## Background
Technicians replace failed drives in rack servers from the front aisle while the server runs. Each 2.5-inch drive needs a hot-swap tray that carries it into the server's cage, seats it in the backplane and shows its state. 200,000 trays are needed a year. A server takes many, so cost matters, but this is a mid-priced product and must feel sound.

## Goals
- Swap by one hand, without tools. Tools are allowed on the bench, to fit the drive.
- Seat the connector (40 N, plus up to 20 N of drag) with at most 20 N at the hand, over at least the last 4 mm. Draw the drive out by at least 3 mm.
- Release by one finger at 3 to 10 N, never by a flat hand on the front. The grip then comes forward by at least 8 mm.
- Show activity, locate, fault and "do not remove", and offer a lit key to sign the drive off.
- Sit in the guides without rattle.

## Constraints
- Drives to SFF-8201, 7, 9.5 and 15 mm high. Screws may enter thin drives by 2.0 mm.
- Cage: 77.6 mm between walls; trays 16.1 mm apart; guides 12.9 mm high with floors 75.8 mm apart, the right one open to the wall along a band. An opening in the left wall has an edge that can take the seating force, 4.5 mm behind the wall's front edge.
- At most 20 mm ahead of the longest drive; at most 50 g empty.
- 20 N on the grip of a blocked tray does no damage.
- 9 W drive: 0.5 l/s of air, front to rear, at 50 Pa or less.
- Earth contacts to the next tray at most 6 mm apart; earth made before supply.
- Four backplane spring pins at the right rear: 3.3 V, 50 mA, two-wire bus.
- Plastics of flame class V-0; 5 to 60 °C.

**Design reasoning**

## What the cage leaves us
A drive is up to 70.1 mm wide and the guide floors are 75.8 apart. With 70.3 between the tray's sides, each side has 2.75 mm for structure, sliding face and screw heads. A 15 mm drive in a 16.1 pitch leaves almost nothing underneath.

Seating takes 40 + 20 = 60 N against 20 N at the hand, so the tray needs a lever of at least 3:1. The worst load is 20 N on the grip of a tray that cannot move.

## Three choices that set the layout

| Question | Chosen | Alternative | Why it loses |
|---|---|---|---|
| Body | One steel stamping with plastic runners | Moulded tray | A countersunk head takes 1.4 of the 2.75 mm and clamps on 1.35 of plastic, which creeps. The front still needs a metal screen |
| Seating | Cam handle 45.6 mm long | Handle of 25 mm | Where the hook catches, its lever is 10.5 mm: 60 × 10.5 / 25 = 25 N |
| Latch | Pivoted pawl with a coil spring | Sprung arm moulded in the housing | 11 mm of depth; 1.2 thick and moved 1.75, it strains 1.5 × 1.2 × 1.75 / 11² = 2.6 % at every swap |

## A frame from one strip
The frame is 0.5 mm stainless: front wall, two side plates, a ledge under the drive's right edge and a rear tab. Its roughly 4,900 mm² weigh 19 g; 1.0 mm sheet would take the tray from 40 to 59 g. Plate and runner make 2.5 mm a side, 75.3 over the runners.

The drive hangs on four M3 × 3.5 screws, which reach 1.9 past the plate. Its base is 0.8 above the tray's underside, so a 15 mm drive ends at 15.8, 0.3 below the next tray.

## Seating and drawing out
The handle turns on an upright 2 mm pin at the left front corner. Closing it swings a hook behind the edge in the cage wall. The hook catches at about 38° and draws the tray in by 4.8 mm. Its lever is 5.45 mm at the wall's inner face when nearly shut, and 8.3 / cos 38° = 10.5 mm at the catch, so the hand gives at most 60 × 10.5 / 45.6 = 14 N before friction.

Opened past 14°, the handle's bevelled heel pushes on the cage's front edge. At 50° the tray is out by 3.9 mm, still within the hook's reach, and the hook lies inside the tray's width.

On a blocked tray the hook sees 20 × 45.6 / 5.45 = 167 N and the pin 187 N. The frame's flanges therefore carry an ear at each end of the pin: 93.5 / (2 × 0.35) = 134 MPa in bearing, since the pin's chamfers take 0.15 of each 0.5 mm ear. The plastic housing holds the pin, and gives by the 0.05 mm of play in the ears before they take the load.

## A push inward, a catch sideways
The button moves rearward and the catch must move right, so the pawl is a bell crank. It overlaps the handle's tongue by 1.0 mm and clears it by 0.75 at full press. It lets go after 1.2 mm of the button's 2.0 mm stroke. The button stands only 0.7 proud, so pressing it flush does not release the handle.

The latch spring has a rate of 0.79 N/mm. It gives about 5 N at the button on release and 7 N at the stop. A torsion spring then throws the handle out 14°, about 11 mm at the tip.

## Rattle and earth
- Two bowed leaf springs on the right stand 1.1 mm beyond the cage wall's position and press the tray to the left. They touch the wall long before the rear contacts meet, which settles the earthing order.
- Sprung bows on the runners measure 13.4 over their crowns, in guides of 12.9.
- A shield behind the front wall has 14 fingers, at most 5.1 apart, that touch the next tray.
- A two-fingered spring earths the frame's right front corner.

## Air past a handle over two thirds of the front
The handle narrows to 7.6 mm between grip and pivot, and air enters above and below. Four ducts then lead most of it to 12 of the 29 vents of 3.7 × 3, 131 mm² in all, through wall and shield alike.

## Lights without a wire across the hinge
LEDs stay on a board in the housing, and a light guide carries the ring's light to a lens in the handle. The contact board, for four gold pads, sits behind the rear tab. LEDs and pads aren't in the model yet. A 0.1 mm flat cable runs forward on the ledge, under a film.

## Pieces, materials and processes

| Piece | Material | Process and what it asks |
|---|---|---|
| Frame | 304, 0.5 | Progressive die; one thickness, inside radii of 0.5 |
| Shield, side spring | 301, 0.1 | Progressive die; radii of 0.6 or more |
| Leaf springs (2) | 301, 0.2 | Progressive die |
| Runners | PC-ABS V0 | Two-plate mould; pockets open across the rail |
| Housing | PC-ABS V0 | Mould with a slide for both pin holes; rooms cored from front and rear |
| Handle | PBT-GF30 V0 | Mould parted at half height, slide for the face |
| Lens | PC V0 | Polished mould |
| Light guide | PC V0 | Polished mould |
| Button, power button | PC V0 | Moulds; gates sunk in pockets |
| Pawl | PA6 V0 | Mould parted at half height |
| Handle spring; latch spring | 301 wire; music wire | Coiled |
| Pivot pin; pawl pin | Spring-hard 301 wire; 304 | Cut from drawn wire, ends chamfered |
| Boards (2) | FR4 | Etched and populated |
| Film | Polyimide | Steel-rule die |

Bought: flat cable, tact switch, two brass rivets and four drive screws.

## Order of assembly
1. Stake the left runner to the frame. Lay leaf and side springs in the right runner and stake that.
2. Solder boards and cable into one circuit and test it. Hook the cable through the slit in the lower flange, slide it under the tab, rivet the contact board and stick on the film.
3. Load the housing from behind with buttons, light guide and pawl; pin the pawl and add its spring.
4. Push the housing between the flanges, add the shield and stake the studs over both.
5. Bond the lens into the handle. Place handle and spring, and press in the pivot pin from below.

## Check against the brief

| Target | Verdict |
|---|---|
| Hand force 20 N | To be tested: 14 N where the hook catches, and 7 N plus 5 N for the latch ramp at the end, before friction |
| In 4 mm, out 3 mm | Met: 4.8 and 3.9 |
| Release at 3 to 10 N, not by a flat hand | Met by calculation: 5 to 7 N; 0.7 proud against 1.2 to release |
| Grip forward 8 mm | Met: about 11 |
| One hand, no tools in the aisle | Met |
| No rattle | To be tested |
| Drive heights and screw entry | Screw entry is 1.9 of 2.0 at nominal sizes; the usual ±0.24 on a 3.5 mm screw could overrun that, so its length and the countersink need closer limits. 15 mm drives clear at nominal sizes, but are not yet shown to clear at the worst: 0.3 is free with the trays centred. With runners 12.4 high, one tray 0.25 up in its guides and the next 0.25 down would touch; at 12.7 the play is 12.9 − 12.7 = 0.2. The frame's slots are 1.64 wide on the rear pegs of 1.6, which adds 0.04 between two trays, where slots of 1.8 would add 0.2. That leaves 0.3 − 0.24 = 0.06 for the tolerances, the drives' own included, which are still to be summed |
| 20 mm ahead of the drive | Met: 16.7 |
| 50 g | Met: about 40 |
| Blocked tray, 20 N | To be tested. Ears 134 MPa, handle 45 MPa at the lens seat; the pin could reach 530 MPa if the handle's sleeve loads it evenly, so it is cut from spring-hard 301 wire, which yields above 1,000: soft 304 yields near 210 |
| 0.5 l/s at 50 Pa | Missed between flat 15 mm drives, to be tested with thinner ones: 0.5 l/s through the 1.1 mm gap between two, 62.7 wide beside the ledge, takes about 130 Pa in friction alone. Pitch and drive set that gap, not the tray: can the server give 15 mm drives more pressure? |
| Earth contacts 6 mm apart, earth first | Met: 5.1; leaf springs touch first |
| 50 mA | To be tested: 0.15 W / 3.3 V = 45 mA |
| Lights and sign-off key | Key, switch and light paths are drawn; the LEDs and a chip for the two-wire bus must still be chosen and placed on the board. Brightness to be tested |
| Flame class V-0 | Not yet shown: a listing holds only down to a stated thickness, so each grade must be listed V-0 at its piece's thinnest wall, such as the 0.9 left beside the notch at the left runner's rear end. A lens of plain PC and a film of PET would miss the class, so the lens is moulded in the light guide's V-0 PC and the film cut from polyimide, which costs more |
| 5 to 60 °C | To be tested; the runners have room to grow |
| Cost | Not costed. Dies and moulds suit 200,000 a year; cavities and assembly time are still to be worked out |

Weak spots that stay open: the handle covers two thirds of the front, and only about 30 % of the wall behind is open. If thinner drives fail the air test, more of the vents need ducts, and a smaller indicator board, which now covers most of each vent without one. The side spring is worked hard: an estimated 430 MPa at its normal 0.6 mm, and about 860 at 1.2, so its strip must be ordered in a temper that yields above that.

Besides the tests, the cost, the drive screws' limits and the choices of parts and grades left open above, two things must be settled before release, both with 15 mm drives: the tolerances between trays must be summed, and we need your answer on air, for which the model that follows has no remedy.

design.py (build123d, millimetres) builds the pieces and their assembly, and ends with product, the parts list, where each made piece names the folder of its shop programs. Its other words: bodies: what moves as one, the first standing still; joins: how the copies of a body hold; joints: a tree, each at 0 in the pose drawn; after: joints that move first; holds_by: the pair that keeps a setting, or hand, or load; flexible: thin and springy; stops: copies that meet at the end of a range; followers: pushed along until they touch; springs: their two ends; order: each copy with the way it comes from, and how far; show: about six seconds of the product at work; set: formed after fitting; beside: lies by the product; part_of: the larger machine; yearly: how many are made in a year; spec: the ratings, loads, sizes and flows of such a product; tools: tool points with their payload. Part 1 of 2:

FILE: design.py
"""Hot-swap tray for one 2.5-inch drive: stamped frame, moulded runners, cam handle, push-button latch, power button and status lights."""
from build123d import *


HEIGHT = 15
MID = HEIGHT / 2
DRAFT = 0.6

# Frame. The bay takes an SFF-8201 drive: M3 side holes 14 and 90.6 from its connector end, 3 over its base.
SHEET, BEND_R = 0.5, 0.5
BEND_OUT = BEND_R + SHEET
BAY_X = 70.3 / 2
PLATE_X = BAY_X + SHEET
WALL_Y = -1.5  # front face of the cross wall
WALL_BACK = WALL_Y + SHEET
LEDGE_X, LEDGE_Y, LEDGE_END, GUARD_TOP = 27.6, 2.5, 103.6, 2.2  # the ledge ends in a turned-up guard for the cable
FILM_T, FILM_HOLE_D = 0.1, 3
SEAT_Z = 0.8  # the drive hangs on its screws, 0.1 over the film
DRIVE_END = 100.6
SCREW_HOLES = [(DRIVE_END - back, SEAT_Z + 3) for back in (90.6, 14)]
SCREW_HOLE_D, SINK_D = 3.2, 3.6
PLATE_FOOT, PLATE_TOP, PLATE_HEAD = 1.2, 12.3, 13.8
PLATE_START, STEP_Y = WALL_Y + BEND_OUT, (6, 9)
PLATE_END, PLATE_NOSE = {-1: 95.5, 1: 99.5}, 1.5  # left, right
FLANGE_X, FLANGE_Y = 34.4, -10.8  # the lower flange meets the next tray's fingers
EAR_R, EAR_HOLE_D = 2, 2.1  # an ear on each flange takes the pivot pin and the cam's force; the upper one lies bare
PASS_X, PASS_Y = 31.3, -2.4  # the cable is slid into a slit in the lower flange's bend
TOP_SLOTS, TOP_SLOT_Y, TOP_SLOT_W = [(-31.5, -13.8), (-11.7, -0.7), (5.8, 16.8), (18.9, 31.5)], -4.6, 1.8
LEDGE_HOLES, LEDGE_HOLE_D = [(30.5, 11.5), (30.5, 32.3)], 2.6
TAB_Y, TAB_X, TAB_TOP, TAB_LIP = 101.3, 34.1, 14.4, 0.6
RIVETS, RIVET_D, RIVET_HOLE_D, RIVET_HEAD, RIVET_HEAD_H = [(30.9, 11), (29.6, 5.4)], 1.2, 1.3, 2.1, 0.35
TAB_HOLES, TAB_HOLE_D = [(32.1, 8.2), (31.4, 3.2)], 1.2
VENT_W, VENT_H, VENT_PITCH, VENT_ROWS, VENT_CLEAR = 3.7, 3, 4.7, (MID - 4, MID, MID + 4), 4
VENT_XS, DUCTS = [-26.2 + i * VENT_PITCH for i in range(13)], 4
DIMPLE_D, DIMPLE_H = 1.5, 0.6  # two dimples clamp the indicator board, and one centres the latch spring
LANCES = {-1: [(4, 12), (92.3, 8.3)], 1: [(81, 10.9)]}  # roots of the lanced tabs that stand in the runners' slots
LANCE_W, LANCE_FLAT, LANCE_WINDOW = 2.6, 1, (3.9, 3)
END_SLOT, END_SLOT_SIZE = (92, 3), (3.4, 0.8)
EDGE_TAB_Y, EDGE_TAB_ROOT, EDGE_TAB_FLAT, NOTCH_DEPTH = 91.8, PLATE_TOP - BEND_OUT, 0.5, 1.1  # a tab on the left plate's top edge lies in a notch of the runner

# Runners. They slide in the server's own cage, taken as 77.6 between walls, with trays 16.1 apart. Its guides are 12.9 high, and their
# floors 75.8 apart, the right one open along the leaves' track; the lower lips begin 5 before the drives, the upper behind the runners' heads
RUNNER_T = 2
RUNNER_FOOT, RUNNER_TOP, RUNNER_HEAD = 0.45, 13.15, 14.6
RUNNER_START, RUNNER_END = {-1: -2.2, 1: 1.7}, {-1: 97, 1: LEDGE_END}
RUNNER_TAPER, RUNNER_LEAD, NOSE_L, NOSE_T = {-1: 4, 1: 8}, 1.3, 2.5, 1.5  # lead-in at the rear end
PRONG_Y, PRONG_Z, PRONG_T = -5.4, 12.8, 1.1  # the right runner reaches forward over the side spring
BOW_Y, BOW_L, BOW_RISE, BOW_T, SLIT_L, SLIT_W = 24.5, 20, 0.35, 1, 17, 0.7
NOTCH_R = 3.1
PAD_L, PAD_RISE = 4, 0.8
# Heat-staked pegs. The front one fixes the runner; the others slide in dished slots as it grows with heat
FIXED_PEG, SLIDING_PEGS = {-1: (3, 5), 1: (4, MID)}, {-1: [(87.3, 9.4)], 1: [(48.5, 9.4), (87.3, 9.4)]}
PEG_D, PEG_HOLE_D, PEG_HEAD, PEG_SINK, PEG_SLIDE = 1.6, 1.8, 2.5, 0.35, 0.4
PEG_SLOT_W = 1.64  # close on the sliding pegs, so that the tray's rear end has hardly any play up or down
DISH_L, DISH_W, DISH_H = 3.6, 2.8, 0.4

# Strip springs, drawn out of the cage, which presses the leaves in by 1, the side spring by 0.6 and the shield's fingers by 0.4.
# A leg is (flat length, bend after it, inside radius); a positive bend turns left.
LEAF_T, LEAF_W, LEAF_Z, LEAF_YS, LEAF_SLOT, LEAF_SLIDE = 0.2, 2.4, 4.6, (31, 66), 26, 2
LEAF_ROOM, LEAF_PRELOAD = 0.4, 3  # the feet are bent 3 degrees further, against the roofs of their pockets
ANCHOR_L, ANCHOR_W = 1.4, 4  # the rear foot ends in a T, the front one slides
LEAF_LEGS = [(5, -44, 0.8), (0.5, 88, 13.5), (0.5, -44, 0.8), (5, 0, 0)]
FOIL = 0.1
SIDE_Y, SIDE_W, SIDE_FINGER, SIDE_BASE = -6.5, 9.8, 3, 2
TANG_W, TANG_END = 3.2, 6  # the tang lies between plate and runner, on the front peg
SIDE_LEGS = [(7.2, -74, 0.6), (0.2, -74, 0.6), (4.6, -56, 1), (8.2, 0, 0)]
SHIELD_FOOT, SHIELD_ROOT, SHIELD_X = 1.5, 13.8, 33.9
SHIELD_LEGS = [(13.6, 70, 0.6), (1.8, 28, 1.5), (7.2, 30, 0.6), (0.4, 0, 0)]
FINGER_W, FINGER_PITCH, END_FINGER_W = 3.5, 5.1, 3
RIB_XS = [(i - 5.5) * FINGER_PITCH for i in range(12)]
FINGERS = [(END_FINGER_W / 2 - SHIELD_X, END_FINGER_W), *[(x, FINGER_W) for x in RIB_XS], (SHIELD_X - END_FINGER_W / 2, END_FINGER_W)]
RIB_L, RIB_W, RIB_H = 5.4, 0.7, 0.12

# Housing
FACE_Y, FACE_WALL, LIP_Y, SHOULDER_Y, SEAT_Y = -15.7, 1.7, -13.8, -11, -2.9
INNER_Y = FACE_Y + FACE_WALL
BLOCK_X, RIGHT_X, EDGE = 13, 37.5, 0.9
POCKET_Y, POCKET_H = -12.5, 10.8
INLET_Y, INLET_LIP = -11.5, 1  # behind the handle's waist the lower lip is cut back and the upper one bevelled
REST_L = 4  # the shut handle's tip rests on the lips
PIVOT, LUG_R = (-33, SHOULDER_Y), 2.8
PIN_D, PIN_L, PIN_CHAMFER, PIN_HOLE_D, BORE_D = 2, 13.8, 0.15, 1.98, 2.2  # the pawl's pin is shut in by the flanges
PIVOT_PIN_L = HEIGHT  # flush with both ears
LEFT_X = PIVOT[0] - LUG_R
FLARE_X, FLARE_Y, SEAM = -37, -8.6, 0.2  # the body widens behind the pivot, and steps in at the parting line on the right
WALL, WEB, ROOM_H, GRILLE_Y, BULKHEAD_Y = 1.2, 1.1, 11.6, -8, -5.2  # the inside
STOP_X, STOP_T = -32, 2.8  # the wall that stops the open hook and leads the cam's force into the frame
LATCH_X = 7.8  # start of the latch's room
POST_XS, POST_D, STUD_D, STUD_HOLE_D, STUD_HEAD, STUD_HEAD_H = (-7.9, 25.75), 2.8, 2, 2.2, 3.2, 0.6
STUDS = [(STOP_X + STOP_T / 2, MID - 4), (STOP_X + STOP_T / 2, MID + 4), *[(x, MID) for x in POST_XS]]
STUD_END = WALL_BACK + FOIL
BUTTON_X, BUTTON_W, BUTTON_PROUD, STROKE = 19.6, 8.8, 0.7, 2
POWER_X, POWER_W, POWER_PROUD = 30.4, 5.8, 0.2
KEY_H, KEY_R, PLAY = 10, 0.6, 0.15
BUTTON_LEG_W, POWER_LEG_W, POWER_LEG_L, LEG_T, LEG_LEAD, STEM_H, CHEEK_L = 6, 7.8, 8, 1.3, 0.4, 6.2, 1
GATE_W, GATE_L, GATE_SUNK, GATE_DRAFT = 3, 1.2, 0.4, 5  # a pocket in each key's leg keeps the gate's stub off the housing
BOARD_DIMPLES = [(VENT_XS[5], MID), (POWER_X, MID)]
DIMPLES = [*BOARD_DIMPLES, (BUTTON_X, MID)]
# The wall stays whole round studs and dimples, and where the button's legs stop on it
VENTS = [(x, z) for x in VENT_XS for z in VENT_ROWS
         if abs(x - BUTTON_X) > VENT_CLEAR and all(abs(x - u) > VENT_CLEAR or z != v for u, v in STUDS + DIMPLES)]

# Handle, measured from its pivot at half height
HEEL_X, TIP_X, GROOVE_X, GROOVE = -5.2, 45.6, 43, 0.5
HANDLE_FACE, HANDLE_BACK, BOSS_BACK, BOSS_H = -5.5, -3, -2, 11
WAIST_X, WAIST_SLOPE, WAIST_H = (5.5, 28.5), 3, 7.6
WAIST_BEVEL = 1  # lets the air in behind the waist
PANEL_X, PANEL_H, PANEL_DEPTH = (-1.7, 7.6), 12, 0.5
LENS_X, LENS_D, LENS_T, LENS_SUNK, LIGHT_D, LENS_PLAY = 34, 10, 1.3, 0.9, 8.4, 0.25  # the lens is bonded on a shoulder
LUG_X, LUG_W, LUG_L = (-4.75, -3.6), 1.2, 1  # a lug on the lens sets its angle
RING_R, RING_W, RING_H, RING_ARC = 3.6, 0.9, 0.2, 70
HUB_R, HUB_H, SLEEVE_R, SPINE_Y, SPINE_H = 2.6, 6, 2, 2, 3
HUB = [(-2.5, -3.5), (1.5, -3.5), (1.5, 1), (-1, 2), (-3.4, 3.9), (-4.9, 1.8), (-2.5, -2.4)]
HOOK, HOOK_H = [(-2.3, 1.7), (-2.3, 3.1), (-6, 6.4), (-8.3, 2.9), (-8.3, 1.7)], 8  # it bears in a slot of the cage with its front face
HEEL = [(-3.5, HANDLE_BACK), (HEEL_X, -4.5)]  # the bevelled end bears on the cage's front edge, taken as 4.5 before the slot
TONGUE = [(41.2, -3.2), (43, -3.2), (43, 0.2), (44.8, 0.2), (44.8, 0.7), (43.4, 2.1), (41.2, 2.1)]
OPEN = 50  # the handle springs out 14 degrees freely; then the heel pushes the tray out by 3.9, and the hook catches from 4.8
COIL_WIRE, COIL_R, COIL_PITCH, COIL_Z, COIL_PRELOAD = 0.4, 2.35, 0.45, 2.3, 25  # torsion spring
COIL_LEGS, COIL_SPLAY = (6, 11), (4.3, 2.7)
COIL_TURN = 3.5 * 360 - sum(COIL_SPLAY)

# Latch pawl, measured from its pivot, and its spring
PAWL_AT, PAWL_R, PAWL_H, PAWL_SWING = (11.2, -6.2), 2, 6, 21
ARM_FRONT, ARM_BACK, ARM_END = -4.3, -2.8, 10.2
PAWL = [(1, -4.85), (-0.4, -4.8), (-0.4, -5.3), (0.7, -6.4), (3, -6.4), (3, ARM_FRONT), (ARM_END, ARM_FRONT), (ARM_END, ARM_BACK), (3.6, ARM_BACK), (1.7, 0.6), (1, 0)]
PUSH_X, PUSH_W, PUSH_H = 17.8, WALL, 4
SPRING_D, SPRING_WIRE, SPRING_FREE, SPIGOT_D, SPIGOT_L = 3.5, 0.35, 9.5, 2.4, 1.5
SPRING_Y = PAWL_AT[1] + ARM_BACK
SPRING_L = WALL_Y - SPRING_Y

# Lights and circuit
BOARD_T, BOARD_H, BOARD_X, BOARD_HOLE_D, SPRING_HOLE_D = 0.8, 8.4, (-10.4, 35.2), 3, 3.9
BOARD_BACK = SEAT_Y + BOARD_T
GUIDE_FRONT, GUIDE_W, GUIDE_H, GUIDE_BAR, GUIDE_CORE_D = -12.6, 10.6, 9.4, 1.4, 3
CONTACT_X, CONTACT_Z, CONTACT_Y = (LEDGE_X, BAY_X - BEND_R), (2, 13.3), TAB_Y + SHEET
CABLE_X, CABLE_W, CABLE_T, CABLE_PITCH, CABLE_R, CABLE_TOP = 33.2, 2.5, 0.1, 0.5, 0.5, (6, 4.4)
SWITCH_SIZE, SWITCH_H, PLUNGER_D, CLICK = (4.2, 2.8, 1.4), 1.9, 1.9, 0.25  # KMR2 tact switch
STEM_GAP = 0.2  # the power button's stem stands clear of the switch
POWER_STROKE = STEM_GAP + CLICK

# Drive screws, M3 x 3.5: they enter the side holes by 1.9, of the 2 that SFF-8201 allows in drives 7 high
SCREW_D, SCREW_L, SCREW_HEAD, SCREW_RIM = 3, 3.5, 5, 0.4
SCREW_FIRST, SCREW_STEP = (51.5, -9.5), (7.8, 5)

SLIDING_H = ROOM_H - 2 * PLAY
LENS_AT = PIVOT[0] + LENS_X


def across(y):
    """Plane across the tray at y; it faces the front."""
    return Plane.XZ.offset(-y)


def along(x):
    """Plane along the rails at x; it faces right."""
    return Plane.YZ.offset(x)


def span(u, v, mode=Mode.ADD):
    """Rectangle from u[0] to u[1] and from v[0] to v[1]."""
    return Polygon(*[(sorted(u)[i], sorted(v)[j]) for i, j in ((0, 0), (1, 0), (1, 1), (0, 1))], align=None, mode=mode)


def centred(height):
    return MID - height / 2, MID + height / 2


def strip_path(start, heading, thickness, legs):
    """Middle line of a bent strip, as a list of lines and arcs."""
    at, way, path = Vector(start), Vector(1, 0).rotate(Axis.Z, heading), []
    for flat, angle, radius in legs:
        path.append(Edge.make_line(at, at + way * flat))
        if angle:
            with BuildLine():
                arc = JernArc(path[-1] @ 1, way, radius + thickness / 2, angle)
            path.append(arc.edge())
            at, way = arc @ 1, arc % 1
    return path


def strip(start, heading, thickness, legs):
    """Section of a bent strip."""
    with BuildSketch() as section:
        trace(strip_path(start, heading, thickness, legs), thickness)
    return section.sketch


def plate_outline(side):
    """Corners (y, z) of a side plate, from the corner bend rearward; the right one runs on into the tab's bend."""
    end, nose = PLATE_END[side], PLATE_NOSE
    rear = [(end - nose, PLATE_FOOT), (end, PLATE_FOOT + nose)] if side < 0 else [(TAB_Y - BEND_R, PLATE_FOOT), (TAB_Y - BEND_R, TAB_ROOT)]
    return [(PLATE_START, PLATE_FOOT), *rear, (end, TAB_ROOT), (end - nose, PLATE_TOP), (STEP_Y[1], PLATE_TOP), (STEP_Y[0], PLATE_HEAD), (PLATE_START, PLATE_HEAD)]


FLANGE_FLAT = WALL_BACK - BEND_OUT - FLANGE_Y
CHANNEL_LEGS = [(FLANGE_FLAT, 90, BEND_R), (HEIGHT - 2 * BEND_OUT, 90, BEND_R), (FLANGE_FLAT, 0, 0)]
GUARD_LEGS = [(LEDGE_END - BEND_OUT - PLATE_END[1], 90, BEND_R), (GUARD_TOP - BEND_OUT, 0, 0)]
TAB_ROOT = PLATE_TOP - PLATE_NOSE
LIP_LEGS = [(TAB_TOP - BEND_OUT - TAB_ROOT, -90, BEND_R), (TAB_LIP, 0, 0)]
CORNER_X = BAY_X - BEND_R


def make_frame():
    with BuildPart() as frame:
        # cross wall with the two flanges that take the housing
        with BuildSketch(along(0)):
            add(strip((FLANGE_Y, SHEET / 2), 0, SHEET, CHANNEL_LEGS))
        extrude(amount=FLANGE_X, both=True)
        with BuildSketch(across(WALL_BACK)):
            span((PASS_X, FLANGE_X), (0, PLATE_FOOT))
        extrude(amount=WALL_BACK - PASS_Y, mode=Mode.SUBTRACT)
        with Locations([(*PIVOT, z) for z in (SHEET / 2, HEIGHT - SHEET / 2)]):
            Cylinder(EAR_R, SHEET)
            Cylinder(EAR_HOLE_D / 2, SHEET, mode=Mode.SUBTRACT)
        with BuildSketch(Plane.XY.offset(HEIGHT)):
            for slot in TOP_SLOTS:
                span(slot, (TOP_SLOT_Y - TOP_SLOT_W / 2, TOP_SLOT_Y + TOP_SLOT_W / 2))
        extrude(amount=-SHEET, mode=Mode.SUBTRACT)
        # corners and side plates
        with BuildSketch(Plane.XY.offset(PLATE_FOOT)):
            add(strip((SHEET / 2 - PLATE_X, PLATE_START + 1), -90, SHEET, [(1, 90, BEND_R), (2 * CORNER_X, 90, BEND_R), (1, 0, 0)]))
        extrude(amount=PLATE_HEAD - PLATE_FOOT)
        for side in (-1, 1):
            with BuildSketch(along(side * BAY_X)):
                Polygon(*plate_outline(side), align=None)
                with Locations(SCREW_HOLES):
                    Circle(SCREW_HOLE_D / 2, mode=Mode.SUBTRACT)
                with Locations(FIXED_PEG[side]):
                    Circle(PEG_HOLE_D / 2, mode=Mode.SUBTRACT)
                with Locations([(y, z + SHEET / 2) for y, z in LANCES[side]]):
                    RectangleRounded(*LANCE_WINDOW, SHEET / 2, align=(Align.CENTER, Align.MAX), mode=Mode.SUBTRACT)
                if side < 0:
                    with Locations(END_SLOT):
                        SlotOverall(*END_SLOT_SIZE, mode=Mode.SUBTRACT)
                    with Locations((EDGE_TAB_Y, PLATE_TOP)):
                        RectangleRounded(LANCE_WINDOW[0], 2 * BEND_OUT + SHEET, SHEET / 2, mode=Mode.SUBTRACT)
            extrude(amount=side * SHEET)
            with Locations([Plane((side * PLATE_X, y, z), z_dir=(side, 0, 0)) for y, z in SCREW_HOLES]):
                CounterSinkHole(SCREW_HOLE_D / 2, SINK_D / 2, SHEET, 90)
            with Locations(Plane((side * BAY_X, *FIXED_PEG[side]), z_dir=(-side, 0, 0))):
                CounterSinkHole(PEG_HOLE_D / 2, PEG_HEAD / 2, SHEET, 90)
            for x, mode in ((PLATE_X, Mode.ADD), (BAY_X, Mode.SUBTRACT)):
                with BuildSketch(along(side * x)):
                    with Locations(SLIDING_PEGS[side]):
                        SlotOverall(DISH_L + 2 * DISH_H, DISH_W + 2 * DISH_H)
                extrude(amount=side * DISH_H, taper=45, mode=mode)
            with BuildSketch(along(side * BAY_X)):
                with Locations(SLIDING_PEGS[side]):
                    SlotCenterToCenter(2 * PEG_SLIDE, PEG_SLOT_W)
            extrude(amount=side * (SHEET + DISH_H), mode=Mode.SUBTRACT)
            for y, z in LANCES[side]:
                with BuildSketch(across(y)):
                    add(strip((side * (BAY_X + SHEET / 2), z + SHEET), -90, SHEET, [(SHEET, side * 90, BEND_R), (LANCE_FLAT, 0, 0)]))
                extrude(amount=LANCE_W / 2, both=True)
        with BuildSketch(across(EDGE_TAB_Y)):
            add(strip((SHEET / 2 - PLATE_X, EDGE_TAB_ROOT - SHEET), 90, SHEET, [(SHEET, 90, BEND_R), (EDGE_TAB_FLAT, 0, 0)]))
        extrude(amount=LANCE_W / 2, both=True)
        # ledge under the drive's right edge, which carries the cable
        with BuildSketch(across(LEDGE_Y)):
            add(strip((LEDGE_X, SHEET / 2), 0, SHEET, [(CORNER_X - LEDGE_X, 90, BEND_R), (PLATE_FOOT - BEND_OUT, 0, 0)]))
        extrude(amount=LEDGE_Y - PLATE_END[1])
        with BuildSketch(along(LEDGE_X)):
            add(strip((PLATE_END[1], SHEET / 2), 0, SHEET, GUARD_LEGS))
        extrude(amount=CORNER_X - LEDGE_X)
        with BuildSketch():
            with Locations(LEDGE_HOLES):
                Circle(LEDGE_HOLE_D / 2)
        extrude(amount=SHEET, mode=Mode.SUBTRACT)
        # tab for the contact board, bent in from the right plate; the cable passes under it
        with BuildSketch(Plane.XY.offset(PLATE_FOOT)):
            add(strip((LEDGE_X, TAB_Y + SHEET / 2), 0, SHEET, [(CORNER_X - LEDGE_X, -90, BEND_R)]))
        extrude(amount=TAB_ROOT - PLATE_FOOT)
        with BuildSketch(along(LEDGE_X)):
            add(strip((TAB_Y + SHEET / 2, TAB_ROOT), 90, SHEET, LIP_LEGS))
        extrude(amount=TAB_X - LEDGE_X)
        with BuildSketch(across(CONTACT_Y)):
            with Locations(RIVETS):
                Circle(RIVET_HOLE_D / 2)
            with Locations(TAB_HOLES):
                Circle(TAB_HOLE_D / 2)
        extrude(amount=SHEET, mode=Mode.SUBTRACT)
        # vents, stud holes and dimples in the cross wall
        with BuildSketch(across(WALL_BACK)):
            add(wall_holes())
        extrude(amount=SHEET, mode=Mode.SUBTRACT)
        for y, mode in ((WALL_Y, Mode.ADD), (WALL_BACK, Mode.SUBTRACT)):
            with BuildSketch(across(y)):
                with Locations(DIMPLES):
                    Circle(DIMPLE_D / 2 + DIMPLE_H)
            extrude(amount=DIMPLE_H, taper=45, mode=mode)
    return frame.part


def wall_holes():
    """Vents and stud holes, alike in the cross wall and the shield."""
    with BuildSketch() as holes:
        with Locations(VENTS):
            RectangleRounded(VENT_W, VENT_H, 0.5)
        with Locations(STUDS):
            Circle(STUD_HOLE_D / 2)
    return holes.sketch

def make_shield():
    root = (WALL_BACK + FOIL / 2, SHIELD_FOOT)
    slope = strip_path(root, 90, FOIL, SHIELD_LEGS)[4]
    middle, way = along(0).from_local_coords(slope @ 0.5), Vector(0, (slope % 0).X, (slope % 0).Y)
    crown = Plane(middle, x_dir=way, z_dir=way.cross(Vector(1, 0, 0)))
    with BuildPart() as shield:
        with BuildSketch(across(STUD_END)):
            span((-SHIELD_X, SHIELD_X), (SHIELD_FOOT, SHIELD_ROOT))
        extrude(amount=FOIL)
        for x, width in FINGERS:
            with BuildSketch(along(x - width / 2)):
                add(strip(root, 90, FOIL, SHIELD_LEGS))
            extrude(amount=width)
        with BuildSketch(across(STUD_END)):
            add(wall_holes())
        extrude(amount=FOIL, mode=Mode.SUBTRACT)
        for level, mode in ((FOIL / 2, Mode.ADD), (-FOIL / 2, Mode.SUBTRACT)):
            with BuildSketch(crown.offset(level)):
                with Locations([(0, x) for x in RIB_XS]):
                    SlotOverall(RIB_L + 2 * RIB_H, RIB_W + 2 * RIB_H)
            extrude(amount=RIB_H, taper=45, mode=mode)
    return shield.part


def make_side_spring():
    """Two grounding fingers run back from the base, turn in a loop and bow forward; a tang between them holds the base."""
    with BuildPart() as spring:
        for side in (-1, 1):
            with BuildSketch(Plane.XY.offset(side * SIDE_W / 2)):
                add(strip((FOIL / 2, SIDE_Y), 90, FOIL, SIDE_LEGS))
            extrude(amount=-side * SIDE_FINGER)
        with BuildSketch(along(0)):
            span((SIDE_Y, SIDE_Y + SIDE_BASE), (-SIDE_W / 2, SIDE_W / 2))
            span((SIDE_Y, TANG_END), (-TANG_W / 2, TANG_W / 2))
            with Locations((FIXED_PEG[1][0], 0)):
                Circle(PEG_HOLE_D / 2, mode=Mode.SUBTRACT)
        extrude(amount=FOIL)
    return spring.part


LEAF_HALF = (strip_path((0, 0), 90, LEAF_T, LEAF_LEGS)[-1] @ 1).Y / 2


def make_leaf_spring():
    with BuildPart() as leaf:
        with BuildSketch():
            add(strip((LEAF_T / 2, -LEAF_HALF), 90, LEAF_T, LEAF_LEGS))
        extrude(amount=LEAF_W / 2, both=True)
        with Locations((LEAF_T / 2, LEAF_HALF - ANCHOR_L / 2, 0)):
            Box(LEAF_T, ANCHOR_L, ANCHOR_W)
    return leaf.part


def bow(base, rise, length, sign):
    """Segment of a circle that stands on the line z = base, on a runner's sprung bow."""
    with BuildSketch() as segment:
        with BuildLine():
            ends = (BOW_Y - length / 2, base), (BOW_Y + length / 2, base)
            ThreePointArc(ends[0], (BOW_Y, base + sign * rise), ends[1])
            Line(*ends)
        make_face()
    return segment.sketch


def make_runner(side, staked=True):
    """Guide rail; x = 0 is the face on the plate. side: -1 left, 1 right."""
    start, end, taper = RUNNER_START[side], RUNNER_END[side], RUNNER_TAPER[side]
    with BuildPart() as runner:
        with BuildSketch(along(0)):
            Polygon((start, RUNNER_FOOT), (end - taper, RUNNER_FOOT), (end, RUNNER_FOOT + RUNNER_LEAD / 2), (end, RUNNER_TOP - RUNNER_LEAD), (end - taper, RUNNER_TOP),
                    (STEP_Y[1] + 1, RUNNER_TOP), (STEP_Y[0], RUNNER_HEAD), (start, RUNNER_HEAD), align=None)
            if side > 0:
                span((PRONG_Y, start), (PRONG_Z, RUNNER_HEAD))
            # bows that take up the play in the cage's guides
            for edge, sign in ((RUNNER_TOP, 1), (RUNNER_FOOT, -1)):
                add(bow(edge, BOW_RISE, BOW_L, sign))
                level, sag = edge + sign * (BOW_RISE - BOW_T - SLIT_W / 2), BOW_RISE * (SLIT_L / BOW_L) ** 2
                with BuildLine(mode=Mode.PRIVATE) as slit:
                    ThreePointArc((BOW_Y - SLIT_L / 2, level - sign * sag), (BOW_Y, level), (BOW_Y + SLIT_L / 2, level - sign * sag))
                SlotArc(slit.edge(), SLIT_W, mode=Mode.SUBTRACT)
            # room for the heads of the drive screws
            with Locations([(y, z - NOTCH_R) for y, z in SCREW_HOLES]):
                SlotCenterToCenter(2 * NOTCH_R, 2 * NOTCH_R, rotation=90, mode=Mode.SUBTRACT)
            with Locations([(y, z - BEND_OUT / 2) for y, z in LANCES[side]]):
                Rectangle(LANCE_W + 2 * PEG_SLIDE, BEND_OUT + 2 * PLAY, mode=Mode.SUBTRACT)
            if side > 0:
                with Locations([(y, LEAF_Z) for y in LEAF_YS]):
                    Rectangle(LEAF_SLOT, LEAF_W + 2 * PLAY, mode=Mode.SUBTRACT)
        extrude(amount=side * RUNNER_T)
        with BuildSketch():  # lead-in
            Polygon((side * RUNNER_T, end - NOSE_L), (side * NOSE_T, end), (side * RUNNER_T, end), align=None)
            if side > 0:  # the prong is thinner than the rail
                Polygon((PRONG_T, PRONG_Y), (RUNNER_T, PRONG_Y), (RUNNER_T, start), (PRONG_T, start - PRONG_T), align=None)
        extrude(amount=HEIGHT, dir=(0, 0, 1), mode=Mode.SUBTRACT)
        if side > 0:
            with BuildSketch(along(0)):  # pockets for the feet of the leaf springs
                with Locations([(y - LEAF_SLIDE / 2, LEAF_Z) for y in LEAF_YS]):
                    Rectangle(2 * LEAF_HALF + LEAF_SLIDE, LEAF_W + 2 * PLAY)
                with Locations([(y + LEAF_HALF - ANCHOR_L / 2, LEAF_Z) for y in LEAF_YS]):
                    Rectangle(ANCHOR_L + 2 * PLAY, ANCHOR_W + 2 * PLAY)
            extrude(amount=LEAF_ROOM, mode=Mode.SUBTRACT)
            with BuildSketch(along(0)):
                span((start, TANG_END + PLAY), centred(TANG_W + 2 * PLAY))
            extrude(amount=FOIL, mode=Mode.SUBTRACT)
        else:
            with BuildSketch(along(0)):
                with Locations((EDGE_TAB_Y, EDGE_TAB_ROOT - PLAY)):
                    Rectangle(LANCE_W + 2 * PEG_SLIDE, 2 * RUNNER_T, align=(Align.CENTER, Align.MIN))
            extrude(amount=-NOTCH_DEPTH, mode=Mode.SUBTRACT)
            with BuildSketch(Plane.XY.offset(RUNNER_FOOT)):  # pad that bears on the cage's left wall
                Polygon((-RUNNER_T, start), (-RUNNER_T, start + PAD_L), (-RUNNER_T - PAD_RISE, start + PAD_L / 2), align=None)
            extrude(amount=RUNNER_HEAD - RUNNER_FOOT, dir=(0, 0, 1))
        # pegs: the front one is melted into a countersink, the others get flat heads in the dishes
        with BuildSketch(along(0)):
            with Locations(SLIDING_PEGS[side]):
                SlotOverall(DISH_L + 2 * (DISH_H + PEG_SLIDE), DISH_W + 2 * (DISH_H + PLAY))
        extrude(amount=side * DISH_H, mode=Mode.SUBTRACT)
        cone = PEG_SINK * (PEG_HEAD**2 + PEG_HEAD * PEG_HOLE_D + PEG_HOLE_D**2) / 3 / PEG_D**2 - PEG_SINK
        for places, sunk, taper, spare in (([FIXED_PEG[side]], PEG_SINK, 45, cone), (SLIDING_PEGS[side], DISH_H, 0, DISH_H * ((PEG_HEAD / PEG_D) ** 2 - 1))):
            with BuildSketch(along(side * DISH_H)):
                with Locations(places):
                    Circle(PEG_D / 2)
            extrude(amount=-side * (DISH_H + SHEET + (0 if staked else spare)))
            if staked:
                with BuildSketch(along(-side * SHEET)):
                    with Locations(places):
                        Circle(PEG_HEAD / 2)
                extrude(amount=side * sunk, taper=taper)
    return runner.part


def make_left_runner(staked=True):
    return make_runner(-1, staked)


def make_right_runner(staked=True):
    return make_runner(1, staked)


def make_housing(staked=True):
    room = centred(ROOM_H)
    with BuildPart() as housing:
        # front cap, cut back where the handle lies
        with BuildSketch(across(SHOULDER_Y)) as cap:
            span((LEFT_X, RIGHT_X), (0, HEIGHT))
            chamfer(cap.vertices().group_by(Axis.X)[-1], EDGE)
        extrude(amount=SHOULDER_Y - FACE_Y, taper=DRAFT)
        chamfer(housing.faces().sort_by(Axis.Y)[0].edges().sort_by(Axis.X)[1:], EDGE - 0.1)
        with BuildSketch():
            span((LEFT_X - 1, BLOCK_X - REST_L), (FACE_Y, LIP_Y))
            span((LEFT_X - 1, BLOCK_X), (FACE_Y, PIVOT[1] + HANDLE_BACK))
            span((LEFT_X - 1, PIVOT[0]), (FACE_Y, SHOULDER_Y))
            with Locations(PIVOT):
                Circle(LUG_R, mode=Mode.SUBTRACT)
        extrude(amount=HEIGHT, mode=Mode.SUBTRACT)
        with Locations([(*PIVOT, z) for z in (SHEET / 2, HEIGHT - SHEET / 2)]):  # room for the frame's ears
            Cylinder(EAR_R + PLAY, SHEET, mode=Mode.SUBTRACT)
        # body, stepped down for the frame's flanges, and the border beside them
        with BuildSketch(across(SHOULDER_Y)):
            span((FLARE_X, PLATE_X), (SHEET, HEIGHT - SHEET))
        extrude(amount=SHOULDER_Y - SEAT_Y, taper=DRAFT)
        with BuildSketch():
            Polygon((LEFT_X, SHOULDER_Y), (FLARE_X, FLARE_Y), (FLARE_X, SHOULDER_Y), align=None)
        extrude(amount=HEIGHT, dir=(0, 0, 1), mode=Mode.SUBTRACT)
        with BuildSketch(across(SHOULDER_Y)) as border:
            for edge in ((0, centred(POCKET_H)[0]), (centred(POCKET_H)[1], HEIGHT)):
                span((FLANGE_X + PLAY, RIGHT_X - SEAM), edge)
            chamfer(border.vertices().group_by(Axis.X)[-1].filter_by(lambda v: abs(v.Y - MID) > POCKET_H / 2 + 1), EDGE)
        extrude(amount=SHOULDER_Y - PRONG_Y + PLAY, taper=DRAFT)
        with BuildSketch(across(SHOULDER_Y)):  # pocket for the side spring's tips
            span((PLATE_X, RIGHT_X), centred(POCKET_H))
        extrude(amount=SHOULDER_Y - POCKET_Y, mode=Mode.SUBTRACT)
        # room behind the handle, open to the front
        with BuildSketch(across(GRILLE_Y)):
            span((FLARE_X - 1, LATCH_X), room)
        extrude(amount=GRILLE_Y - LIP_Y, taper=-DRAFT, mode=Mode.SUBTRACT)
        with BuildSketch(along(PIVOT[0] + WAIST_X[0])):  # air inlet
            Polygon((LIP_Y, 0), (INLET_Y, 0), (INLET_Y, room[1]), (LIP_Y, HEIGHT - INLET_LIP), align=None)
        extrude(amount=WAIST_X[1] - WAIST_X[0], mode=Mode.SUBTRACT)
        # rooms open to the rear: hook, air ducts, light guide, latch, power button
        webs = [*[x + VENT_PITCH / 2 for x in VENT_XS[:DUCTS - 1]], POST_XS[0]]
        lefts = [FLARE_X - 1, STOP_X + STOP_T, *[x + WEB / 2 for x in webs]]
        rights = [STOP_X, *[x - WEB / 2 for x in webs], LENS_AT - GUIDE_W / 2 - PLAY]
        for y, rooms in ((GRILLE_Y, zip(lefts, rights)), (BULKHEAD_Y, [(POST_XS[0] + WALL, LATCH_X - WALL)]),
                         (INNER_Y, [(LATCH_X, POST_XS[1] - WALL / 2), (POST_XS[1] + WALL / 2, PLATE_X - WALL)])):
            with BuildSketch(across(y)) as pockets:
                for sides in rooms:
                    span(sides, room)
                fillet(pockets.vertices(), WALL / 4)
            extrude(amount=y - SEAT_Y, taper=-DRAFT, mode=Mode.SUBTRACT)
        with BuildSketch(across(BULKHEAD_Y)):
            with Locations((LENS_AT, MID)):
                Circle(LIGHT_D / 2 + PLAY)
        extrude(amount=BULKHEAD_Y - GRILLE_Y, mode=Mode.SUBTRACT)
        with BuildSketch(across(INNER_Y)):
            for x, width in ((BUTTON_X, BUTTON_W), (POWER_X, POWER_W)):
                with Locations((x, MID)):
                    RectangleRounded(width + 2 * PLAY, KEY_H + 2 * PLAY, KEY_R + PLAY)
        extrude(amount=FACE_WALL, taper=-10, mode=Mode.SUBTRACT)
        # cheeks that keep the pressed button in line with its opening, and ribs that guide its legs
        with BuildSketch(across(INNER_Y)):
            with Locations((BUTTON_X, MID)):
                with GridLocations(BUTTON_W + 2 * PLAY + WALL, 0, 2, 1):
                    Rectangle(WALL, PAWL_H)
        extrude(amount=-CHEEK_L)
        with BuildSketch(across(INNER_Y)):
            with Locations((BUTTON_X, MID)):
                with GridLocations(BUTTON_LEG_W + 2 * PLAY + WALL, KEY_H + 2 * PLAY + WALL, 2, 2):
                    Rectangle(WALL, WALL)
        extrude(amount=INNER_Y - SEAT_Y, taper=DRAFT)
        # seat and posts on the cross wall, with the studs that are heat-staked over frame and shield
        with BuildSketch(across(SEAT_Y)):
            span((STOP_X + 0.1, STOP_X + STOP_T - 0.1), room)
        extrude(amount=SEAT_Y - WALL_Y)
        stud = STUD_END - WALL_Y + (0 if staked else STUD_HEAD_H * ((STUD_HEAD / STUD_D) ** 2 - 7 / 12))
        for x, foot in zip(POST_XS, (GRILLE_Y, INNER_Y)):
            with BuildSketch(across(WALL_Y)):
                with Locations((x, MID)):
                    Circle(POST_D / 2)
            extrude(amount=WALL_Y - foot, taper=-DRAFT)
        with Locations([Plane((x, WALL_Y, z), z_dir=(0, 1, 0)) for x, z in STUDS]):
            Cylinder(STUD_D / 2, stud, align=(Align.CENTER, Align.CENTER, Align.MIN))
            with Locations((0, 0, stud + STUD_HEAD_H / 2)):
                if staked:
                    Cylinder(STUD_HEAD / 2, STUD_HEAD_H)
                else:  # a point that finds the hole
                    Cone(STUD_D / 2, STUD_D / 4, STUD_HEAD_H)
        with BuildSketch():
            with Locations(PIVOT, PAWL_AT):
                Circle(PIN_HOLE_D / 2)
        extrude(amount=HEIGHT, mode=Mode.SUBTRACT)
    return housing.part


def make_handle():
    (left, right), high, low = WAIST_X, HEIGHT / 2, WAIST_H / 2
    edge = [(HEEL_X - 1, high), (left, high), (left + WAIST_SLOPE, low), (right - WAIST_SLOPE, low), (right, high), (TIP_X + 1, high)]
    with BuildPart() as handle:
        # face plate with its waist, through which the air comes in
        with BuildSketch(across(HANDLE_BACK + 1)):
            Polygon(*[(x, -z) for x, z in edge], *edge[::-1], align=None)
        extrude(amount=HANDLE_BACK + 1 - HANDLE_FACE)
        chamfer(handle.faces().sort_by(Axis.Y)[0].edges().sort_by(Axis.X)[1:-1], EDGE)
        with BuildSketch(across(HANDLE_FACE)):  # square end
            span((HEEL_X - 1, PANEL_X[0]), (-high, high))
        extrude(amount=-EDGE)
        with BuildPart(mode=Mode.INTERSECT):
            with BuildSketch():
                Polygon((HEEL_X, HANDLE_FACE - 1), (TIP_X, HANDLE_FACE - 1), (TIP_X, HANDLE_BACK), *HEEL, align=None)
            extrude(amount=high, both=True, taper=DRAFT)
        with BuildSketch(along(left + WAIST_SLOPE)):
            with Locations([(HANDLE_BACK, z) for z in (-low, low)]):
                RegularPolygon(WAIST_BEVEL, 4)
        extrude(amount=right - left - 2 * WAIST_SLOPE, mode=Mode.SUBTRACT)
        # behind it: lens boss, spine, hub with the cam's hook, sleeve and latch tongue
        inside = HANDLE_BACK - 0.5
        with BuildSketch():
            span((right - 1, GROOVE_X - 0.5), (inside, BOSS_BACK))
        extrude(amount=BOSS_H / 2, both=True, taper=DRAFT)
        with BuildSketch():
            Polygon((0, inside), (right + 0.5, inside), (right + 0.5, BOSS_BACK), (right - 4, SPINE_Y), (0, SPINE_Y), align=None)
        extrude(amount=SPINE_H / 2, both=True)
        with BuildSketch():
            Polygon(*HUB, align=None)
            Circle(HUB_R)
        extrude(amount=HUB_H / 2, both=True)
        with BuildSketch():
            Polygon(*HOOK, align=None)
        extrude(amount=HOOK_H / 2, both=True, taper=DRAFT)
        with BuildSketch():
            Circle(SLEEVE_R)
        extrude(amount=SLIDING_H / 2, both=True, taper=DRAFT)
        with BuildSketch():
            Polygon(*TONGUE, align=None)
        extrude(amount=PAWL_H / 2, both=True)
        Cylinder(BORE_D / 2, HEIGHT, mode=Mode.SUBTRACT)
        # face: lens seat, groove at the tip, and the panel that sinks toward the heel
        with Locations(Plane((LENS_X, HANDLE_FACE, 0), z_dir=(0, -1, 0))):
            CounterBoreHole(LIGHT_D / 2, LENS_D / 2, LENS_SUNK + LENS_T, BOSS_BACK - HANDLE_FACE)
        with BuildSketch(across(BOSS_BACK)):
            span((LENS_X + LUG_X[0] - PLAY, LENS_X), (-LUG_W / 2 - PLAY, LUG_W / 2 + PLAY))
        extrude(amount=BOSS_BACK - HANDLE_FACE, mode=Mode.SUBTRACT)
        with Locations((GROOVE_X, HANDLE_FACE, 0)):
            Box(GROOVE, 2 * GROOVE, HEIGHT, mode=Mode.SUBTRACT)
        with Locations([(GROOVE_X, (HANDLE_FACE + HANDLE_BACK) / 2, z) for z in (-high, high)]):
            Box(GROOVE, HANDLE_BACK - HANDLE_FACE, 2 * EDGE, mode=Mode.SUBTRACT)
        length, half = PANEL_X[1] - PANEL_X[0], PANEL_H / 2
        with BuildSketch(Plane((PANEL_X[1], HANDLE_FACE, 0), x_dir=(length, -PANEL_DEPTH, 0), z_dir=(-PANEL_DEPTH, -length, 0))):
            Polygon((-length, -half), (-WAIST_SLOPE, -half), (0, 1.5 - low), (0, low - 1.5), (-WAIST_SLOPE, half), (-length, half), align=None)
        extrude(amount=2 * PANEL_DEPTH, dir=(0, -1, 0), mode=Mode.SUBTRACT)
    return handle.part


def make_lens():
    """Disc with the four raised segments of the activity ring."""
    with BuildPart() as lens:
        with BuildSketch():
            Circle((LENS_D - LENS_PLAY) / 2)
        extrude(amount=LENS_T)
        with BuildSketch():
            span(LUG_X, (-LUG_W / 2, LUG_W / 2))
        extrude(amount=-LUG_L)
        for quarter in range(4):
            with BuildSketch(Plane.XY.offset(LENS_T)):
                with BuildLine():
                    CenterArc((0, 0), RING_R, 90 * quarter + 45 - RING_ARC / 2, RING_ARC)
                trace(line_width=RING_W)
            extrude(amount=RING_H)
    return lens.part


def gate_pocket(length):
    """Pocket at the root of a key's upper leg, from its floor outward."""
    with BuildPart() as pocket:
        with BuildSketch(Plane.XY.offset(-GATE_L)):
            with Locations((0, SLIDING_H / 2 - GATE_SUNK)):
                Rectangle(GATE_W, length, align=(Align.CENTER, Align.MIN))
        extrude(amount=GATE_L, taper=-GATE_DRAFT)
    return pocket.part


def make_key(width, proud, leg_width, reach):
    """Key in the housing's face; z = 0 lies behind that face. Two legs keep it in and guide it."""
    with BuildPart() as key:
        with BuildSketch():
            RectangleRounded(width, KEY_H, KEY_R)
        extrude(amount=FACE_WALL + proud)
        chamfer(key.faces().sort_by(Axis.Z)[-1].edges(), 0.3)
        with BuildSketch():
            with GridLocations(0, SLIDING_H - LEG_T, 1, 2):
                Rectangle(leg_width, LEG_T)
        extrude(amount=-reach, taper=DRAFT)
        chamfer(key.edges().filter_by(Axis.X).group_by(Axis.Z)[0].sort_by(Axis.Y)[1:3], LEG_LEAD)
        add(gate_pocket(2 * GATE_SUNK), mode=Mode.SUBTRACT)
    return key.part


def make_button():
    with BuildPart() as button:
        add(make_key(BUTTON_W, BUTTON_PROUD, BUTTON_LEG_W, WALL_Y - INNER_Y - STROKE))
        with BuildSketch():  # rib that pushes the pawl's arm
            with Locations((PUSH_X - BUTTON_X, 0)):
                Rectangle(PUSH_W, PUSH_H)
        extrude(amount=INNER_Y - PAWL_AT[1] - ARM_FRONT, taper=DRAFT)
    return button.part

def make_power_button():
    """Its stem presses the switch, and leads the light of the power lamp to its face."""
    with BuildPart() as button:
        add(make_key(POWER_W, POWER_PROUD, POWER_LEG_W, POWER_LEG_L))
        with BuildSketch():
            Rectangle(LEG_T, STEM_H)
        extrude(amount=INNER_Y - SEAT_Y + SWITCH_H + STEM_GAP, taper=DRAFT)
    return button.part


def make_switch():
    with BuildPart() as switch:
        Box(*SWITCH_SIZE, align=(Align.CENTER, Align.CENTER, Align.MIN))
        with Locations((0, 0, SWITCH_SIZE[2])):
            Hole(PLUNGER_D / 2 + 0.05, SWITCH_SIZE[2] / 2 + CLICK)
    return switch.part


def make_plunger():
    with BuildPart() as plunger:
        with BuildSketch(Plane.XY.offset(SWITCH_H)):
            Circle(PLUNGER_D / 2)
        extrude(amount=SWITCH_SIZE[2] / 2 - SWITCH_H)
    return plunger.part


def make_pawl():
    """Bell crank: the button pushes its arm back, and its hook swings off the handle's tongue."""
    with BuildPart() as pawl:
        with BuildSketch():
            Polygon(*PAWL, align=None)
        extrude(amount=PAWL_H / 2, both=True)
        with BuildSketch():
            Circle(PAWL_R)
        extrude(amount=SLIDING_H / 2, both=True, taper=DRAFT)
        with BuildSketch(across(ARM_BACK)):
            with Locations((BUTTON_X - PAWL_AT[0], 0)):
                Circle(SPIGOT_D / 2)
        extrude(amount=-SPIGOT_L, taper=10)
        Cylinder(BORE_D / 2, HEIGHT, mode=Mode.SUBTRACT)
    return pawl.part


def make_light_guide():
    """A bar for each quarter of the ring and a rod for its centre, on a plate that stands on the board; z = 0 lies on the bulkhead."""
    with BuildPart() as guide:
        with BuildSketch():
            Rectangle(GUIDE_W, GUIDE_H)
        extrude(amount=-WALL)
        with BuildSketch():
            with GridLocations(GUIDE_W - WEB, 0, 2, 1):
                Rectangle(WEB, GUIDE_H)
        extrude(amount=BULKHEAD_Y - SEAT_Y)
        with BuildSketch():
            Circle(LIGHT_D / 2)
            Circle(LIGHT_D / 2 - GUIDE_BAR, mode=Mode.SUBTRACT)
            for turn in (0, 90):
                Rectangle(GUIDE_W, WALL, rotation=turn, mode=Mode.SUBTRACT)
            Circle(GUIDE_CORE_D / 2)
        extrude(amount=BULKHEAD_Y - GUIDE_FRONT, taper=DRAFT)
    return guide.part


BOARD_HOLES = [*[(x, BOARD_HOLE_D) for x in POST_XS], (BUTTON_X, SPRING_HOLE_D)]
CONTACT_SIZE = CONTACT_X[1] - CONTACT_X[0], CONTACT_Z[1] - CONTACT_Z[0]
CONTACT_HOLES = [(CONTACT_X[1] - x, z - CONTACT_Z[0]) for x, z in RIVETS]


def make_indicator_board():
    with BuildPart() as board:
        with BuildSketch():
            span(BOARD_X, (-BOARD_H / 2, BOARD_H / 2))
            for x, d in BOARD_HOLES:
                with Locations((x, 0)):
                    Circle(d / 2, mode=Mode.SUBTRACT)
        extrude(amount=BOARD_T)
    return board.part


def make_contact_board():
    with BuildPart() as board:
        with BuildSketch():
            Rectangle(*CONTACT_SIZE, align=Align.MIN)
            with Locations(CONTACT_HOLES):
                Circle(RIVET_HOLE_D / 2, mode=Mode.SUBTRACT)
        extrude(amount=BOARD_T)
    return board.part


FILM_X, FILM_Y = (LEDGE_X, CORNER_X), (LEDGE_Y, TAB_Y - BEND_R)


def make_film():
    """Self-adhesive film that holds the cable down and covers it, and keeps the drive's circuit board off the ledge."""
    with BuildPart() as film:
        with BuildSketch():
            span(FILM_X, FILM_Y)
            with Locations(LEDGE_HOLES):
                Circle(FILM_HOLE_D / 2, mode=Mode.SUBTRACT)
        extrude(amount=FILM_T)
    return film.part


def make_cable():
    """Jumper on the ledge, from the back of the indicator board to the face of the contact board."""
    turn = CABLE_R + CABLE_T
    run = CONTACT_Y + BOARD_T - CABLE_R - BOARD_BACK - turn
    down, up = (top - SHEET - turn for top in CABLE_TOP)
    with BuildPart() as cable:
        with BuildSketch(along(0)):
            add(strip((BOARD_BACK + CABLE_T / 2, CABLE_TOP[0]), -90, CABLE_T, [(down, 90, CABLE_R), (run, 90, CABLE_R), (up, 0, 0)]))
        extrude(amount=CABLE_W / 2, both=True)
    return cable.part


def coil_path():
    """Middle line of the torsion spring: the handle's leg, the coils, the housing's leg."""
    with BuildLine() as path:
        coils = Helix(COIL_PITCH, COIL_PITCH * COIL_TURN / 360, COIL_R, lefthand=True, mode=Mode.PRIVATE).rotate(Axis.Z, -90 - COIL_SPLAY[0])
        Line(coils @ 0 + Vector(COIL_LEGS[0], 0).rotate(Axis.Z, -COIL_SPLAY[0]), coils @ 0)
        add(coils)
        PolarLine(coils @ 1, COIL_LEGS[1], COIL_SPLAY[1])
    return path.wire()


def make_handle_spring():
    path = coil_path()
    with BuildPart() as spring:
        with BuildSketch(Plane(path @ 0, z_dir=path % 0)):
            Circle(COIL_WIRE / 2)
        sweep(path=path)
    return spring.part


def make_latch_spring():
    with BuildPart() as spring:
        with BuildSketch():
            Circle(SPRING_D / 2)
            Circle(SPRING_D / 2 - SPRING_WIRE, mode=Mode.SUBTRACT)
        extrude(amount=SPRING_L)
    return spring.part


def make_pin(length=PIN_L):
    with BuildPart() as pin:
        Cylinder(PIN_D / 2, length, align=(Align.CENTER, Align.CENTER, Align.MIN))
        chamfer(pin.edges().filter_by(GeomType.CIRCLE), PIN_CHAMFER)
    return pin.part


def make_pivot_pin():
    return make_pin(PIVOT_PIN_L)


def make_rivet():
    """Its head lies on the contact board's earth ring, and its hollow end is rolled over on the tab."""
    grip = SHEET + BOARD_T
    with BuildPart() as rivet:
        Cylinder(RIVET_D / 2, grip, align=(Align.CENTER, Align.CENTER, Align.MAX))
        with Locations((0, 0, RIVET_HEAD_H / 2), (0, 0, -grip - RIVET_HEAD_H / 2)):
            Cylinder(RIVET_HEAD / 2, RIVET_HEAD_H)
        with Locations((0, 0, RIVET_HEAD_H)):
            CounterSinkHole(RIVET_D / 3, RIVET_D / 2, SHEET, 90)
    return rivet.part


def make_screw():
    """Countersunk screw with a cross recess, standing on its tip."""
    r, rim = SCREW_D / 2, SCREW_L - SCREW_RIM
    with BuildPart() as screw:
        with BuildSketch(Plane.XZ):
            Polygon((0, 0), (r - 0.3, 0), (r, 0.3), (r, rim + r - SCREW_HEAD / 2), (SCREW_HEAD / 2, rim), (SCREW_HEAD / 2, SCREW_L), (0, SCREW_L), align=None)
        revolve(axis=Axis.Z)
        for plane in (Plane.XZ, Plane.YZ):
            with BuildSketch(plane):
                Polygon((-r, SCREW_L), (-0.4, SCREW_L - r), (0.4, SCREW_L - r), (r, SCREW_L), align=None)
            extrude(amount=0.3, both=True, mode=Mode.SUBTRACT)
    return screw.part


def facing_front(x, y, z=MID):
    return Location((x, y, z), (90, 0, 0))


if __name__ == "__main__":
    leaf, rivet, screw = make_leaf_spring(), make_rivet(), make_screw()
    assembly = Compound(children=[
        Location() * make_frame(),  # Frame-1
        Location() * make_shield(),  # EMI shield-1
        Location((-PLATE_X, 0, 0)) * make_left_runner(),  # Left runner-1
        Location((PLATE_X, 0, 0)) * make_right_runner(),  # Right runner-1
        *[Location((PLATE_X, y, LEAF_Z)) * leaf for y in LEAF_YS],  # Leaf spring
        Location((PLATE_X, 0, MID)) * make_side_spring(),  # Side spring-1
        Location() * make_housing(),  # Housing-1
        Location((*PIVOT, MID)) * make_handle(),  # Handle-1
        facing_front(LENS_AT, PIVOT[1] + HANDLE_FACE + LENS_SUNK + LENS_T) * make_lens(),  # Lens-1
        Location((*PIVOT, COIL_Z)) * make_handle_spring(),  # Handle spring-1
        Location((*PIVOT, MID - PIVOT_PIN_L / 2)) * make_pivot_pin(),  # Pivot pin-1
        Location((*PAWL_AT, MID - PIN_L / 2)) * make_pin(),  # Pin-1
        Location((*PAWL_AT, MID)) * make_pawl(),  # Pawl-1
        facing_front(BUTTON_X, WALL_Y) * make_latch_spring(),  # Latch spring-1
        facing_front(BUTTON_X, INNER_Y) * make_button(),  # Button-1
        facing_front(POWER_X, INNER_Y) * make_power_button(),  # Power button-1
        facing_front(POWER_X, SEAT_Y) * make_switch(),  # Power switch-1
        facing_front(POWER_X, SEAT_Y) * make_plunger(),  # Switch plunger-1
        facing_front(LENS_AT, BULKHEAD_Y) * make_light_guide(),  # Light guide-1
        facing_front(0, BOARD_BACK) * make_indicator_board(),  # Indicator board-1
        Plane((CONTACT_X[1], CONTACT_Y, CONTACT_Z[0]), (-1, 0, 0), (0, 1, 0)).location * make_contact_board(),  # Contact board-1
        *[facing_front(x, TAB_Y, z) * rivet for x, z in RIVETS],  # Rivet
        Location((CABLE_X, 0, 0)) * make_cable(),  # Flat cable-1
        Location((0, 0, SHEET + CABLE_T)) * make_film(),  # Film-1
        *[Location((SCREW_FIRST[0] + i * SCREW_STEP[0], SCREW_FIRST[1] + i * SCREW_STEP[1], 0)) * screw for i in range(4)],  # Drive screw
    ])

SCREWS = [f"Drive screw-{i + 1}" for i in range(4)]
COIL_TIPS = [list(coil_path() @ end + Vector(*PIVOT, COIL_Z)) for end in (0, 1)]
BLACK, STRIP = "#26262a plastic", "stainless spring steel 301"
SWITCH = "tact switch KMR2, 4.2 x 2.8 x 1.9, 2 N, travel 0.25, 32 V 50 mA"

product = {
    "name": "2.5-inch hot-swap drive tray",
    "yearly": 200000,
    "part_of": "rack server",
